Hello,

We refurbish server accelerator cards and sell them to people who run them in ordinary desktop cases. The cards have a heat sink but no fan, so they overheat within minutes. We would like a fan shroud that fits on the inner end of the card and blows case air through the fins and out at the bracket. We expect to sell about 300 a year and want to pay no more than €20 each, fan included.

The card gives off 250 W. With case air at 35 °C, the air should warm by no more than 20 °C. Power comes from one four-pin PWM fan header, 12 V and 1 A.

The card's cover is 98 mm wide and 38 mm thick; the two-slot standard allows 39.04 mm. One face is flat. The other drops 3 mm over the outer 15 mm at each long edge. You may cover the last 25 mm of the card, adding up to 4 mm at the edges and flat face and 6 mm on the other. Behind the card there is 100 mm of length, and you may rise 30 mm above the cover.

The eight-pin power plug goes into that same end, 19.5 mm left of the middle, looking from the bracket with the flat face down. The plug is 18 mm wide and 19.6 mm long, and lies within 15 mm of the flat face. Its wires can leave on the flat side, and must stay clear of the blades.

Customers fit it themselves, without tools and without altering the card. It should take no more than 30 N to push onto a 38 mm card, survive a 40 N shove, and not go on upside down. It must stay on whichever way the case stands, so please keep it under 200 g. A worn fan should be replaceable with an ordinary screwdriver.

Regards

## Design

**What 250 W asks of the air**

At the limit of 20 °C the card needs 250 / (1.15 × 1005 × 20) = 10.8 l/s. I size for a 15 °C rise, about 14 l/s, because the resistance of the fins is unknown. I allow 2 l/s for leaks round the card and plug, so the fan must pass 16 l/s.

The other cases are the 40 N shove, the unit's own weight hanging off the card, and the fan's pressure pushing the shroud off.

**Fitting a fan behind a 38 mm card**

| Layout | At the brief's limits | Verdict |
|---|---|---|
| 80 mm fan upright behind the card | Rises 80 − 38 = 42 mm above the cover; 30 allowed | Too high |
| Two 40 mm fans side by side | About half the bore area of one 80 mm fan, so about twice the air speed; two fans to buy | Loses on speed and cost |
| 80 mm fan lying level | Fits, but the air turns 90° | Loses on the turn |
| 92 mm fan sloped 28° | Rises about 31 mm on the same floor | Too high |
| 80 mm fan sloped 28° | Rises 26 mm; the air turns 62° | Chosen |

A steeper fan turns the air less but stands higher: at 35° it would rise about 32 mm. At 28° there are 4 mm in hand.

The fan is a bought 80 × 80 × 25 mm unit: 12 V, 8 W, 80 CFM (37.8 l/s) free and 200 Pa at no flow. Taking its curve as straight, 200 × (1 − 16/37.8) = 115 Pa is left at 16 l/s. A quiet 33 CFM fan moves only 15.6 l/s with no resistance at all. Even at the 20 °C limit it would keep just 18 % of its pressure.

**A wedge that turns the air past the plug**

The duct runs from a socket on the card, through a wedge chamber, to a square collar round the fan. At the rear the floor ramps up over 12 mm to turn the stream forward.

The power plug stands in this stream, so it gets a hood that opens through the floor. The hood is 19 mm wide and 16.9 mm high above the floor. At the plug's top it leaves 22.6 mm behind the card, for a plug 19.6 mm long. Its back then falls at the fan's own 28°, 14 mm below the fan, and keeps the wires from the blades. The floor opening is 54 mm long, so the wires can bend away easily.

Beside and over the hood, about 3,180 mm² stays open. At 14 l/s the air moves there at 4.4 m/s, and two velocity heads cost about 20 Pa. That leaves some 95 Pa for the fins.

**Holding on to cards of different thickness**

The socket is 98.8 × 39.2 mm inside, to admit the 39.04 mm card. A 38 mm card therefore has 1.2 mm of play, and a rigid socket cannot grip it.

| Grip | Result |
|---|---|
| Screws into the card | Alters the card and needs tools |
| Strap or clamp outside | Extra parts, and little room in 6 mm |
| Foam strip | Extra part that wears as the duct slides |
| Sprung leaves printed under the roof | No extra part; chosen |

Two bowed leaves, each a pair of tapered tongues 1.6 mm thick, lie in recesses under the roof. Their four tips stand 36.8 mm above the floor, so a 38 mm card lifts them 1.2 mm. I estimate 17 N/mm for the set, which gives a squeeze of 20 N.

- **Pull-off:** at a friction of 0.2 on both faces, 2 × 0.2 × 20 = 8 N. Weight is 1.64 N, and the fan's 200 Pa on the socket's area adds 0.8 N.
- **Hanging level:** the tips bear 12.7 mm in, and I estimate the centre of mass at 58 mm from the lip. Floor down, 20 × 12.7 = 254 N·mm holds against 1.64 × 58 = 95. Roof down, 20 × 7.3 = 146 holds against 1.64 × 38 = 62.
- **Stress:** each tip carries 5 N at 15.5 mm from the spine. On a root 21.5 mm wide, thinned at the front by the ramp below, that is about 9 MPa.

The front of each leaf is a 15° ramp, so the card lifts it on the way in.

A 38 mm card stops 20 mm in, against the hood's rim and a step under the roof. The step also covers most of the gap above the card's end. The socket's sloped corners copy the cover. Upside down, the card's square corners meet only 36.2 mm of height and will not enter.

**Seating the fan with two screws**

The fan drops into an 81 mm pocket, 0.5 mm clear a side, and rests on a 1 mm ledge and four corner pads. Front screws driven from below would need holes through the socket's floor. Instead, two lugs reach 2 mm over the front of the fan's lower flange. Their undersides slope 30°, so pushing the fan forward wedges it down.

Two 4.8 × 13 mm tapping screws hold the rear, where the pads stand solid on the floor. They cut into the fan's own 4.3 mm holes. The duct's 6 mm holes let the fan move forward until it is tight, and the heads sit inside 10.5 mm counterbores.

**Making 300 a year for €20**

Even a €6,000 mould would add €20 to each of the first year's 300. Printing needs no tool, and lets the socket, leaves, hood and collar be one piece.

| Piece | Material | Process |
|---|---|---|
| Duct | Flame-rated PETG, UL 94 V-0 | Filament print, mouth on the bed |
| Fan frame | Glass-filled PBT | Bought with the fan |
| Fan rotor | Glass-filled PBT on a steel ring magnet | Bought with the fan |
| Fan plug | Nylon | Bought, crimped to the fan's leads |
| Tapping screws, 2 | Zinc-plated steel | Bought |

PETG takes more warmth than PLA beside a hot card, and is springy enough for the leaves. Plain PETG has no flame rating, and the duct sits between a 250 W card and a fan motor, so it is printed in a flame-rated grade. Standing the duct on its mouth keeps the socket's faces upright and lets the leaves bend along the layers, not across them. The collar's rear inner face leans back 8° more than the fan, to ease its overhang. Some support remains, under the hood's rim, the leaves' edges and the collar, and is reached from outside or through the mouth.

**Order of assembly**

1. Print the duct, clear the supports and check that all four tongues move.
2. With the fan's rear raised 7°, slide its front under the lugs.
3. Swing the rear down and push the fan forward until it is tight.
4. Drive the two screws from below.
5. Lead the wires over the collar; the plug is already on them.

The customer plugs in the power lead through the hood, slides the duct on and connects the fan.

**Check against the brief**

| Target | Verdict |
|---|---|
| 250 W at a rise of 20 °C or less | To be tested; the fins' resistance is unknown |
| Header, 12 V and 1 A | Met: 8 / 12 = 0.67 A |
| Covers 25 mm of card or less | Met: 20 mm |
| Added 4 mm at edges and flat face, 6 mm on the other | Met on a 38 mm card: 2.8 mm at worst, 1.6 mm and 4.3 mm |
| 100 mm behind the card | Met: 89.6 mm on the thickest card |
| 30 mm above the cover | Met: 26 mm |
| Takes a 39.04 mm card | Not met as drawn: the socket has 0.16 mm to spare, but the middles of the leaves hang to 38.3 mm above the floor, so the thin roof over them must give by about 0.8 mm. Before release the roof must rise by that much, to 5.1 of the 6 mm allowed, and the leaves bow further to keep their tips in place |
| Plug and wires clear of the blades | Met: the hood covers them |
| No more than 30 N onto a 38 mm card | To be tested; estimate 14 to 23 N |
| 40 N shove | To be tested; the hood's rim alone would see 40 / 90 = 0.44 MPa |
| Not upside down | Met |
| Stays on any way up | To be tested; the sums above hold with half the squeeze lost |
| Under 200 g | Met: 167 g |
| No tools to fit; screwdriver for the fan | Met |
| €20 | Not costed; served by the printed one-piece duct, the stock fan and only two screws. Prices for the fan, filament and printing must be added up before release |

Limits and open points:

- PETG relaxes under steady load, more so when warm, and the flame retardant may change its spring. The leaves need a heat soak on a card, printed in the flame-rated grade. If more than half the squeeze goes, they must be made thicker and the push measured again.
- A card under 37.5 mm needs a strip of tape to be held firmly. The thickest may take up to 45 N to push on for the tongues alone, and more while the roof over their middles has to give.
- The roof over the leaves is 1.2 mm, and about 1 mm at their outer tips.
- Small gaps remain round the card, and tape closes them if temperatures call for it.
- The fan has no finger guard. The shroud is for closed cases only. Whether customers will also run it in open ones is still to be asked; if so, it needs a wire guard.

design.py (build123d, millimetres) builds the pieces and their assembly, and ends with product, the parts list, where each made piece names the folder of its shop programs. Its other words: bodies: what moves as one, the first standing still; joints: a tree, each at 0 in the pose drawn; cables: drawn only; order: each copy with the way it comes from, and how far; show: about six seconds of the product at work; yearly: how many are made in a year; spec: the ratings, loads, sizes and flows of such a product; turn: leaves its place by turning; tools: tool points with their payload.

FILE: design.py
"""Slip-on fan shroud for a passively cooled two-slot accelerator card."""
import math

from build123d import *


# Socket, for the cover of a two-slot PCIe card, which is 39.04 thick at most (34.8 + 1.57 + 2.67)
CARD_W, CARD_H = 98, 38
PLAY_W, PLAY_H = 0.8, 1.2  # for the print's shrinkage, and for the thickest card
WALL, FLOOR = 2, 1.6
MOUTH_W = CARD_W + PLAY_W + 2 * WALL
MOUTH_H = FLOOR + CARD_H + PLAY_H + WALL
ROOF_W, ROOF_DROP = 68, 3  # the sloped corners key the duct to the card
SOCKET, ROOF_SLOPE = 20, 3  # the roof thickens toward the collar
LEAD_IN = 0.6
STEP = 2.4  # a step under the roof closes the gap over the card's end

# Grip: two bowed leaves lie in recesses under the roof, each a pair of tapered tongues on a spine
# The card lifts their tips by 1.2, and they squeeze it with 20 N; they hold cards of 37.5 to 39
LEAF_SPAN, LEAF_T, LEAF_BOW, LEAF_RAMP, SPINE = 34, 1.6, 2, 15, 3
LEAF_FRONT, LEAF_REAR, TIP_Y, TIP_W = 1.5, 23, 12.4, 1.2  # the tips bear mid-way, so that the duct hangs level either way up
SKIN, SLIT, LEAF_GAP = 1.2, 0.4, 0.6  # the roof over a leaf, the room between them, and the room round the leaf

# Fan, standard 80 x 25; it has no finger guard, and runs inside the host's closed case
FAN, FAN_T, FAN_CORNER, FLANGE = 80, 25, 1.5, 4
FAN_PITCH, FAN_HOLE = 71.5, 4.3
BORE, BARREL_WALL = 76.4, 1.2
BELL_D, BELL_H = 86, 6
FLARE_D, FLARE_H, FLARE_FLATS = 90, 5, 77
PANEL_FRONT, PANEL_SIDE, PANEL_DEPTH, PANEL_SUNK = 23, 40, 5, 0.3
RIB = 1.2
HUB, HUB_ROUND = 35, 1.5
STRUTS, STRUT_W, STRUT_H, STRUT_ANGLE = 4, 3, 4.5, 38
BLADES, BLADE_T, BLADE_CAMBER = 7, 1, 0.14
ROOT_ANGLE, TIP_ANGLE = 48, 32
TIP_GAP, ROTOR_GAP = 1, 0.4

# Seat and collar, for the standard 80 mm fan
TILT = 28
SEAT_Y, SEAT_Z = 61.5, 24.5
FAN_PLAY = 0.5  # the fan's frame may be 0.5 over size
POCKET = FAN + 2 * FAN_PLAY
COLLAR, COLLAR_H = POCKET + 2 * WALL, 8
COLLAR_FOOT = 44  # height at which the roof meets the collar
THROAT = 78  # leaves a ledge under the fan's flange
RAMP = 12  # the floor rises to the rear ledge over this length
LEAN = 8  # the rear faces lean back further, so that they print without support
PAD, PAD_R, PAD_H = 18, 7, 2.5
LUG_W, LUG_REACH, LUG_ANGLE = 12, 2, 30  # the front of the fan's lower flange is wedged under two lugs
SWING = 7  # the fan goes under them with its rear raised by this angle
SCREW_D, SCREW_L = 4.8, 13  # two tapping screws from below cut their thread in that flange's rear holes
HEAD_D, HEAD_H, HEAD_R, POINT_D, POINT_L = 9.1, 4, 2, 1, 3.8
CROSS, CROSS_W, CROSS_DEPTH = 4.8, 1, 2.5
SCREW_HOLE, COUNTERBORE = 6, 10.5  # wide, so that the fan can be pushed tight under the lugs

# Hood, for the card's 8-pin power plug at 4.2 pitch, 18 wide and 19.6 long
HOOD_X, HOOD_W, HOOD_H, HOOD_WALL = -19.5, 19, 18.5, 1.6
HOOD_RUN, HOOD_R = 19, 16  # room to draw the plug; behind this the hood falls as the fan does, over the wires

# Leads, and their plug for a four-wire PWM fan header
WIRE, TWIST = 1.5, 20
UNTWISTED = 55  # from the motor to the first twist
LEAD_COLOURS = ("black", "red", "yellow", "blue")  # ground, 12 V, speed, PWM
LEAD_RUN = [(-41, 43, 52.5), (-53, 41, 54), (-67, 39, 52.5), (-80, 38, 47.5), (-91, 38, 41),
            (-96, 38, 34), (-97, 38, 23), (-102, 38, 17), (-112, 39, 13), (-127, 43, 5), (-140, 45, 2.5)]
TROUGH, TROUGH_ANGLE = 4, 215
EXIT_R, EXIT_D = 43, 5  # the leads' hole in the lower flange
PLUG_L, PLUG_W, PLUG_H, PLUG_PITCH = 13, 11, 5, 2.54
PLUG_KEY, PLUG_KEY_PITCH, PLUG_PIN = 1, 6.4, 1  # the keys straddle the header's tab
PLUG_AT = Vector(-150, 45, PLUG_H / 2)

SEAT = Plane(Location((0, SEAT_Y, SEAT_Z), (-TILT, 0, 0)))
ROOF = Plane(Location((0, 0, MOUTH_H), (ROOF_SLOPE, 0, 0)))
FAN_HOLES = GridLocations(FAN_PITCH, FAN_PITCH, 2, 2).local_locations
SCREW_SEATS = [SEAT.location * hole * Pos(Z=-PAD_H) * Rot(X=180) for hole in FAN_HOLES if hole.position.Y > 0]
PLUG_WAYS = [(1.5 - k) * PLUG_PITCH for k in range(4)]  # for a Molex 47053 header: on the mating face, keys up, ground is on the left
ON_BASE = (Align.CENTER, Align.CENTER, Align.MIN)
HANGING = (Align.CENTER, Align.CENTER, Align.MAX)


def section(right):
    """A face from the corners of its right half."""
    return Face(Wire.make_polygon(right + [(-x, y, z) for x, y, z in reversed(right)]))


def mouth(y, inset, low, top, rise=0):
    """The six-sided section of the socket, its sides inset from the outside and its middle raised by rise."""
    x = MOUTH_W / 2 - inset
    return section([(x, y, low), (x, y, top - ROOF_DROP), (ROOF_W / 2, y, top + rise)])


def fan_end(side, low, high, back=0):
    """The section of a square tube round the fan's axis, from height low at the rear to high in front."""
    tilt = math.radians(TILT)
    rear = SEAT_Y + (side / 2 + back) / math.cos(tilt) + (low - SEAT_Z) * math.tan(tilt)
    front = SEAT_Y - side / 2 / math.cos(tilt) + (high - SEAT_Z) * math.tan(tilt)
    return section([(side / 2, rear, low), (side / 2, front, high), (ROOF_W / 2, front, high)])


def wedge(*sections):
    """Socket, blend and collar as one solid: the outside of the duct, or the air in it."""
    with BuildPart() as body:
        loft(sections, ruled=True)
        extrude(sections[-1], amount=FAN_T, dir=SEAT.z_dir)
    return body.part


def hood(wall):
    """The room for the power lead, grown by wall."""
    tilt = math.radians(TILT)
    top, knee = HOOD_H + wall, SOCKET + HOOD_RUN + wall * math.tan(tilt / 2)
    with BuildPart() as body:
        with BuildSketch(Plane.YZ.offset(HOOD_X)) as side:
            Polygon((SOCKET, 0), (knee + top / math.tan(tilt), 0), (knee, top), (SOCKET, top), align=None)
            fillet(side.vertices().group_by(Axis.Y)[-1].sort_by(Axis.X)[-1], HOOD_R + wall)
        extrude(amount=HOOD_W / 2 + wall, both=True)
    return body.part


def diamond(gap):
    """The room that a leaf takes under the roof's skin, grown by gap."""
    right = [(SPINE / 2, LEAF_FRONT), (LEAF_SPAN / 2, TIP_Y), (LEAF_SPAN / 2, TIP_Y + TIP_W), (SPINE, LEAF_REAR)]
    with BuildPart() as body:
        with BuildSketch(ROOF.offset(-SKIN)):
            Polygon(*right, *[(-x, y) for x, y in reversed(right)], align=None)
            offset(amount=gap, kind=Kind.INTERSECTION)
        extrude(amount=-2 * (LEAF_BOW + LEAF_T))
    return body.part


def leaf():
    """A spring that presses the card onto the floor. It bends along the layers, and its front is a ramp."""
    top, tip = -SKIN - SLIT, LEAF_SPAN / 2 + LEAF_GAP
    with BuildPart() as body:
        with BuildSketch(Plane(ROOF.origin, (1, 0, 0), -ROOF.y_dir)):
            with BuildLine():
                upper, lower = (ThreePointArc((-tip, z - LEAF_BOW), (0, z), (tip, z - LEAF_BOW)) for z in (top, top - LEAF_T))
                Line(upper @ 0, lower @ 0)
                Line(upper @ 1, lower @ 1)
            make_face()
        extrude(amount=-LEAF_REAR)
        add(diamond(0), mode=Mode.INTERSECT)
        split(bisect_by=Plane(Location((0, LEAF_FRONT, MOUTH_H - WALL), (-LEAF_RAMP, 0, 0))))
    return body.part


def lug():
    """A hook on the collar's front wall, whose sloped underside bears on the edge of the fan's lower flange."""
    slope = math.tan(math.radians(LUG_ANGLE))
    with BuildPart() as body:
        with BuildSketch(Plane(SEAT.from_local_coords((0, -FAN / 2, 0)), SEAT.y_dir, SEAT.x_dir)):
            Polygon((-FAN_PLAY, FLANGE - FAN_PLAY * slope), (LUG_REACH, FLANGE + LUG_REACH * slope),
                    (LUG_REACH, COLLAR_H), (-FAN_PLAY, COLLAR_H), align=None)
        extrude(amount=LUG_W / 2, both=True)
    return body.part


def make_duct():
    relief = COLLAR_H * math.tan(math.radians(LEAN))
    reach = FAN_PITCH / 2 - PAD_R + PAD / 2
    ledge = SEAT.from_local_coords((0, THROAT / 2, 0))
    ceiling, step, shoulder = MOUTH_H - WALL, SOCKET - PLAY_H, SOCKET + WALL

    with BuildPart() as air:
        add(wedge(mouth(0, WALL, FLOOR, ceiling), mouth(step, WALL, FLOOR, ceiling),
                  mouth(step + STEP, WALL, FLOOR, ceiling - STEP), fan_end(THROAT, FLOOR, ceiling - STEP)))
        # Pads under the fan's corners: the front pair hangs from the roof, the rear pair stands on the floor
        for row, depth, lean in ((-reach, PAD_H, 0), (reach, PAD, LEAN)):
            with BuildSketch(SEAT):
                with Locations((-reach, row), (reach, row)):
                    RectangleRounded(PAD, PAD, PAD_R)
            extrude(amount=-depth, dir=SEAT.z_dir.rotate(Axis.X, -lean), mode=Mode.SUBTRACT)
        with BuildSketch(Plane.YZ):  # ramp
            Polygon((ledge.Y - RAMP, FLOOR), (ledge.Y, FLOOR), (ledge.Y, ledge.Z), align=None)
        extrude(amount=POCKET / 2, both=True, mode=Mode.SUBTRACT)
        add(hood(HOOD_WALL), mode=Mode.SUBTRACT)

    with BuildPart() as recess:
        add(diamond(LEAF_GAP))
        Box(SPINE, 2 * SEAT_Y, COLLAR_FOOT, align=ON_BASE, mode=Mode.SUBTRACT)  # the spine stays

    with BuildPart() as duct:
        add(wedge(mouth(0, 0, 0, MOUTH_H), mouth(shoulder, 0, 0, MOUTH_H, shoulder * math.tan(math.radians(ROOF_SLOPE))),
                  fan_end(COLLAR, 0, COLLAR_FOOT, relief)))
        split(bisect_by=SEAT.offset(COLLAR_H), keep=Keep.BOTTOM)
        add(air.part, mode=Mode.SUBTRACT)
        add(hood(0), mode=Mode.SUBTRACT)  # open through the floor
        chamfer(duct.faces().sort_by(Axis.Y)[0].inner_wires()[0].edges(), LEAD_IN)
        with GridLocations(LEAF_SPAN + LEAF_GAP, 0, 2, 1):
            add(recess.part, mode=Mode.SUBTRACT)
            add(leaf())
        with BuildSketch(SEAT):  # the fan's pocket
            Rectangle(POCKET, POCKET)
        with BuildSketch(SEAT.offset(COLLAR_H)):
            with Locations((0, relief / 2)):
                Rectangle(POCKET, POCKET + relief)
        loft(ruled=True, mode=Mode.SUBTRACT)
        with GridLocations(POCKET - LUG_W, 0, 2, 1):
            add(lug())
        with Locations(SCREW_SEATS):
            Cylinder(SCREW_HOLE / 2, PAD_H, align=HANGING, mode=Mode.SUBTRACT)
            Cylinder(COUNTERBORE / 2, PAD, align=ON_BASE, mode=Mode.SUBTRACT)
    return duct.part


def flared(waist, rim, flats, start, height):
    """A round body between two heights of the fan, which widens toward both ends and is cut square."""
    lower = [(0, start), (rim / 2, start), (waist / 2, start + height)]
    with BuildPart() as body:
        with BuildSketch(Plane.XZ):
            Polygon(*lower, *[(r, FAN_T - z) for r, z in reversed(lower)], align=None)
        revolve(axis=Axis.Z)
        Box(flats, flats, FAN_T, align=ON_BASE, mode=Mode.INTERSECT)
    return body.part


def make_fan_frame():
    with BuildPart() as frame:
        add(flared(BORE + 2 * BARREL_WALL, FLARE_D, FLARE_FLATS, FLANGE, FLARE_H))
        with BuildSketch(Plane.XY, Plane.XY.offset(FAN_T - FLANGE)):
            RectangleRounded(FAN, FAN, FAN_CORNER)
            with Locations(FAN_HOLES):
                Circle(FAN_HOLE / 2, mode=Mode.SUBTRACT)
        extrude(amount=FLANGE)
        with BuildSketch():  # flat panels and corner ribs between the flanges
            with PolarLocations((FAN - PANEL_DEPTH) / 2 - PANEL_SUNK, 2, start_angle=90):
                Trapezoid(PANEL_FRONT + 2 * PANEL_DEPTH, PANEL_DEPTH, 45, rotation=-90)
            Rectangle(FAN - 2 * PANEL_SUNK, PANEL_SIDE)
            for angle in (-45, 45):
                Rectangle(FLARE_D + RIB, RIB, rotation=angle)
        extrude(amount=FAN_T)
        add(flared(BORE, BELL_D, FAN - 2 * BARREL_WALL, 0, BELL_H), mode=Mode.SUBTRACT)
        with BuildSketch():  # the motor's base, on its struts and the leads' trough
            Circle(HUB / 2)
            with PolarLocations(HUB / 2 - STRUT_W, STRUTS, start_angle=STRUT_ANGLE):
                Rectangle(STRUT_W, FAN / 2, align=(Align.CENTER, Align.MAX))
            Rectangle(EXIT_R, TROUGH + 2 * RIB, rotation=TROUGH_ANGLE, align=(Align.MIN, Align.CENTER))
            Rectangle(FAN, FAN, mode=Mode.INTERSECT)
        extrude(amount=STRUT_H)
        with PolarLocations(EXIT_R, 1, start_angle=TROUGH_ANGLE):
            Box(EXIT_R - HUB / 3, TROUGH, TROUGH, align=(Align.MAX, Align.CENTER, Align.MIN), mode=Mode.SUBTRACT)
            Cylinder(EXIT_D / 2, FAN_T / 2, align=ON_BASE, mode=Mode.SUBTRACT)
    return frame.part


def make_fan_rotor():
    low, high = STRUT_H + ROTOR_GAP, FAN_T - ROTOR_GAP
    with BuildPart() as blade:
        for r, angle in ((HUB / 3, ROOT_ANGLE), (BORE / 2, TIP_ANGLE)):
            c, s = math.cos(math.radians(angle)), math.sin(math.radians(angle))
            half = (high - low - 2 * HUB_ROUND) / s / 2
            with BuildSketch(Plane((r, 0, (low + high) / 2 - ROTOR_GAP), (0, c, s), (1, 0, 0))):
                with BuildLine():
                    ThreePointArc((-half, 0), (0, half * BLADE_CAMBER + BLADE_T), (half, 0))
                    ThreePointArc((half, 0), (0, half * BLADE_CAMBER), (-half, 0))
                make_face()
        loft()
        Cylinder(BORE / 2 - TIP_GAP, FAN_T, align=ON_BASE, mode=Mode.INTERSECT)
    with BuildPart() as rotor:
        with Locations((0, 0, low)):
            Cylinder(HUB / 2, high - low, align=ON_BASE)
        fillet(rotor.edges().group_by(Axis.Z)[-1], HUB_ROUND)
        with PolarLocations(0, BLADES):
            add(blade.part)
    return rotor.part


def make_fan_plug():
    with BuildPart() as plug:
        Box(PLUG_L, PLUG_W, PLUG_H, align=(Align.MAX, Align.CENTER, Align.CENTER))
        with Locations([(-PLUG_L, PLUG_WAYS[1] + side * PLUG_KEY_PITCH / 2, PLUG_H / 2) for side in (-1, 1)]):
            Box(PLUG_L / 2, PLUG_KEY, PLUG_KEY, align=(Align.MIN, Align.CENTER, Align.MIN))
        with Locations([(-PLUG_L, y, 0) for y in PLUG_WAYS]):
            Box(PLUG_L, PLUG_PIN, PLUG_PIN, mode=Mode.SUBTRACT)
    return plug.part


def make_screw():
    with BuildPart() as screw:
        Cylinder(HEAD_D / 2, HEAD_H, align=ON_BASE)
        fillet(screw.edges().sort_by(Axis.Z)[-1], HEAD_R)
        with BuildSketch(Plane.XY.offset(HEAD_H)):
            Rectangle(CROSS, CROSS_W)
            Rectangle(CROSS_W, CROSS)
        extrude(amount=-CROSS_DEPTH, mode=Mode.SUBTRACT)
        with Locations((0, 0, POINT_L - SCREW_L)):
            Cylinder(SCREW_D / 2, SCREW_L - POINT_L, align=ON_BASE)
            Cone(POINT_D / 2, SCREW_D / 2, POINT_L, align=HANGING)
    return screw.part


def lead(way):
    """One of the four leads: along the trough, up through the flange, over the collar and twisted to the plug."""
    trough = SEAT.location * Rot(Z=TROUGH_ANGLE)
    in_fan = [(r, TROUGH / 2) for r in (HUB / 3, HUB / 2, BORE / 3, BORE / 2)]
    in_fan += [(EXIT_R - WIRE, TROUGH * 0.6), (EXIT_R, FLANGE + WIRE), (EXIT_R, FAN_T / 2)]
    path = Spline([(trough * Pos(r, 0, z)).position for r, z in in_fan] + LEAD_RUN)
    count, points = round(6 * path.length / TWIST), []
    for t in (k / count for k in range(count + 1)):
        across = Vector(0, 1, 0).cross(path % t).normalized() * (WIRE / math.sqrt(2))
        turn = 45 - 90 * way - 360 * max(t * path.length - UNTWISTED, 0) / TWIST
        points.append(path @ t + across.rotate(Axis((0, 0, 0), path % t), turn))
    points += [PLUG_AT + (x, PLUG_WAYS[way], 0) for x in (2 * WIRE, 0)]
    headings = [(b - a).normalized() for a, b in zip(points[:1] + points, points[1:] + points[-1:])]
    return [["duct", list(point), list(heading)] for point, heading in zip(points, headings)]


if __name__ == "__main__":
    screw = make_screw()
    assembly = Compound(children=[
        Location() * make_duct(),  # Duct-1
        SEAT.location * make_fan_frame(),  # Fan frame-1
        SEAT.location * make_fan_rotor(),  # Fan rotor-1
        Location(PLUG_AT) * make_fan_plug(),  # Fan plug-1
        *[place * screw for place in SCREW_SEATS],  # Screw
    ])

FAN_UNIT = "axial fan 80 x 80 x 25, 12 V, 8 W, 80 CFM, 200 Pa, four-wire PWM"
UP = list(SEAT.z_dir)

product = {
    "name": "Fan shroud for a two-slot accelerator card",
    "yearly": 300,
    "pieces": {
        "Duct": {"folder": "duct", "material": "PETG, flame-rated", "finish": "#a4a8ad plastic"},
        "Fan frame": {"bought": FAN_UNIT, "material": "pbt, glass-filled", "finish": "black plastic", "grams": 55},
        "Fan rotor": {"bought": FAN_UNIT, "material": "pbt, glass-filled, on a steel ring magnet",
                      "finish": "black plastic", "grams": 40},
        "Fan plug": {"bought": "fan plug, 4 ways, 2.54 mm pitch, crimped to the fan's leads", "material": "nylon",
                     "finish": "white plastic", "grams": 1},
        "Screw": {"bought": f"TAPPING {SCREW_D}x{SCREW_L}", "finish": "zinc steel"},
    },
    "bodies": {"duct": ["Duct-1"], "rotor": ["Fan rotor-1"]},
    "joints": [{"name": "fan", "type": "hinge", "on": "duct", "moves": "rotor", "at": list(SEAT.origin), "axis": UP}],
    "cables": [{"d": WIRE, "finish": f"{colour} plastic", "through": lead(way)} for way, colour in enumerate(LEAD_COLOURS)],
    "order": [
        {"put": ["Duct-1"]},
        # The front of the fan's lower flange goes under the lugs, then its rear swings down into the collar
        {"put": ["Fan frame-1", "Fan rotor-1"],
         "turn": {"at": list(SEAT.from_local_coords((0, -FAN / 2, FLANGE))), "axis": [1, 0, 0], "angle": SWING},
         "path": [list(SEAT.y_dir.rotate(Axis.X, SWING) * 2 * LUG_REACH), list(SEAT.z_dir * 20)]},
        {"put": ["Screw-1", "Screw-2"], "from": list(-SEAT.z_dir), "travel": 25},
        {"put": ["Fan plug-1"], "from": [0, 0, 1], "travel": 10},  # it comes with the fan, on its leads
    ],
    "show": [{"move": {"fan": 2880}, "seconds": 6, "steady": True}],
    "spec": {
        "volts": 12, "watts": 8, "grams": 167,
        "mates": [["Duct-1", "fan 80 seat"], ["Fan frame-1", "fan 80"]],
        "swap": {"pull": [0, 1, 0], "grip": "Duct-1", "tools": False},  # no latch: the leaves hold it
        "air": {"in": UP, "out": [0, -1, 0], "watts": 250, "rise": 15, "inlet": 35},
        # The duct bears the fan's 200 Pa at no flow; at 14 l/s, and 2 l/s of leaks, 115 Pa are left for duct and fins
        "flows": [{"of": "air", "bar": 0.002, "in": list(SEAT.from_local_coords((BORE / 3, 0, FAN_T - ROTOR_GAP))),
                   "out": [0, 1, MOUTH_H / 2]}],
        "loads": [{"on": "Duct-1", "newtons": 40, "way": [0, -1, 0]}],  # pushed onto the card
    },
}
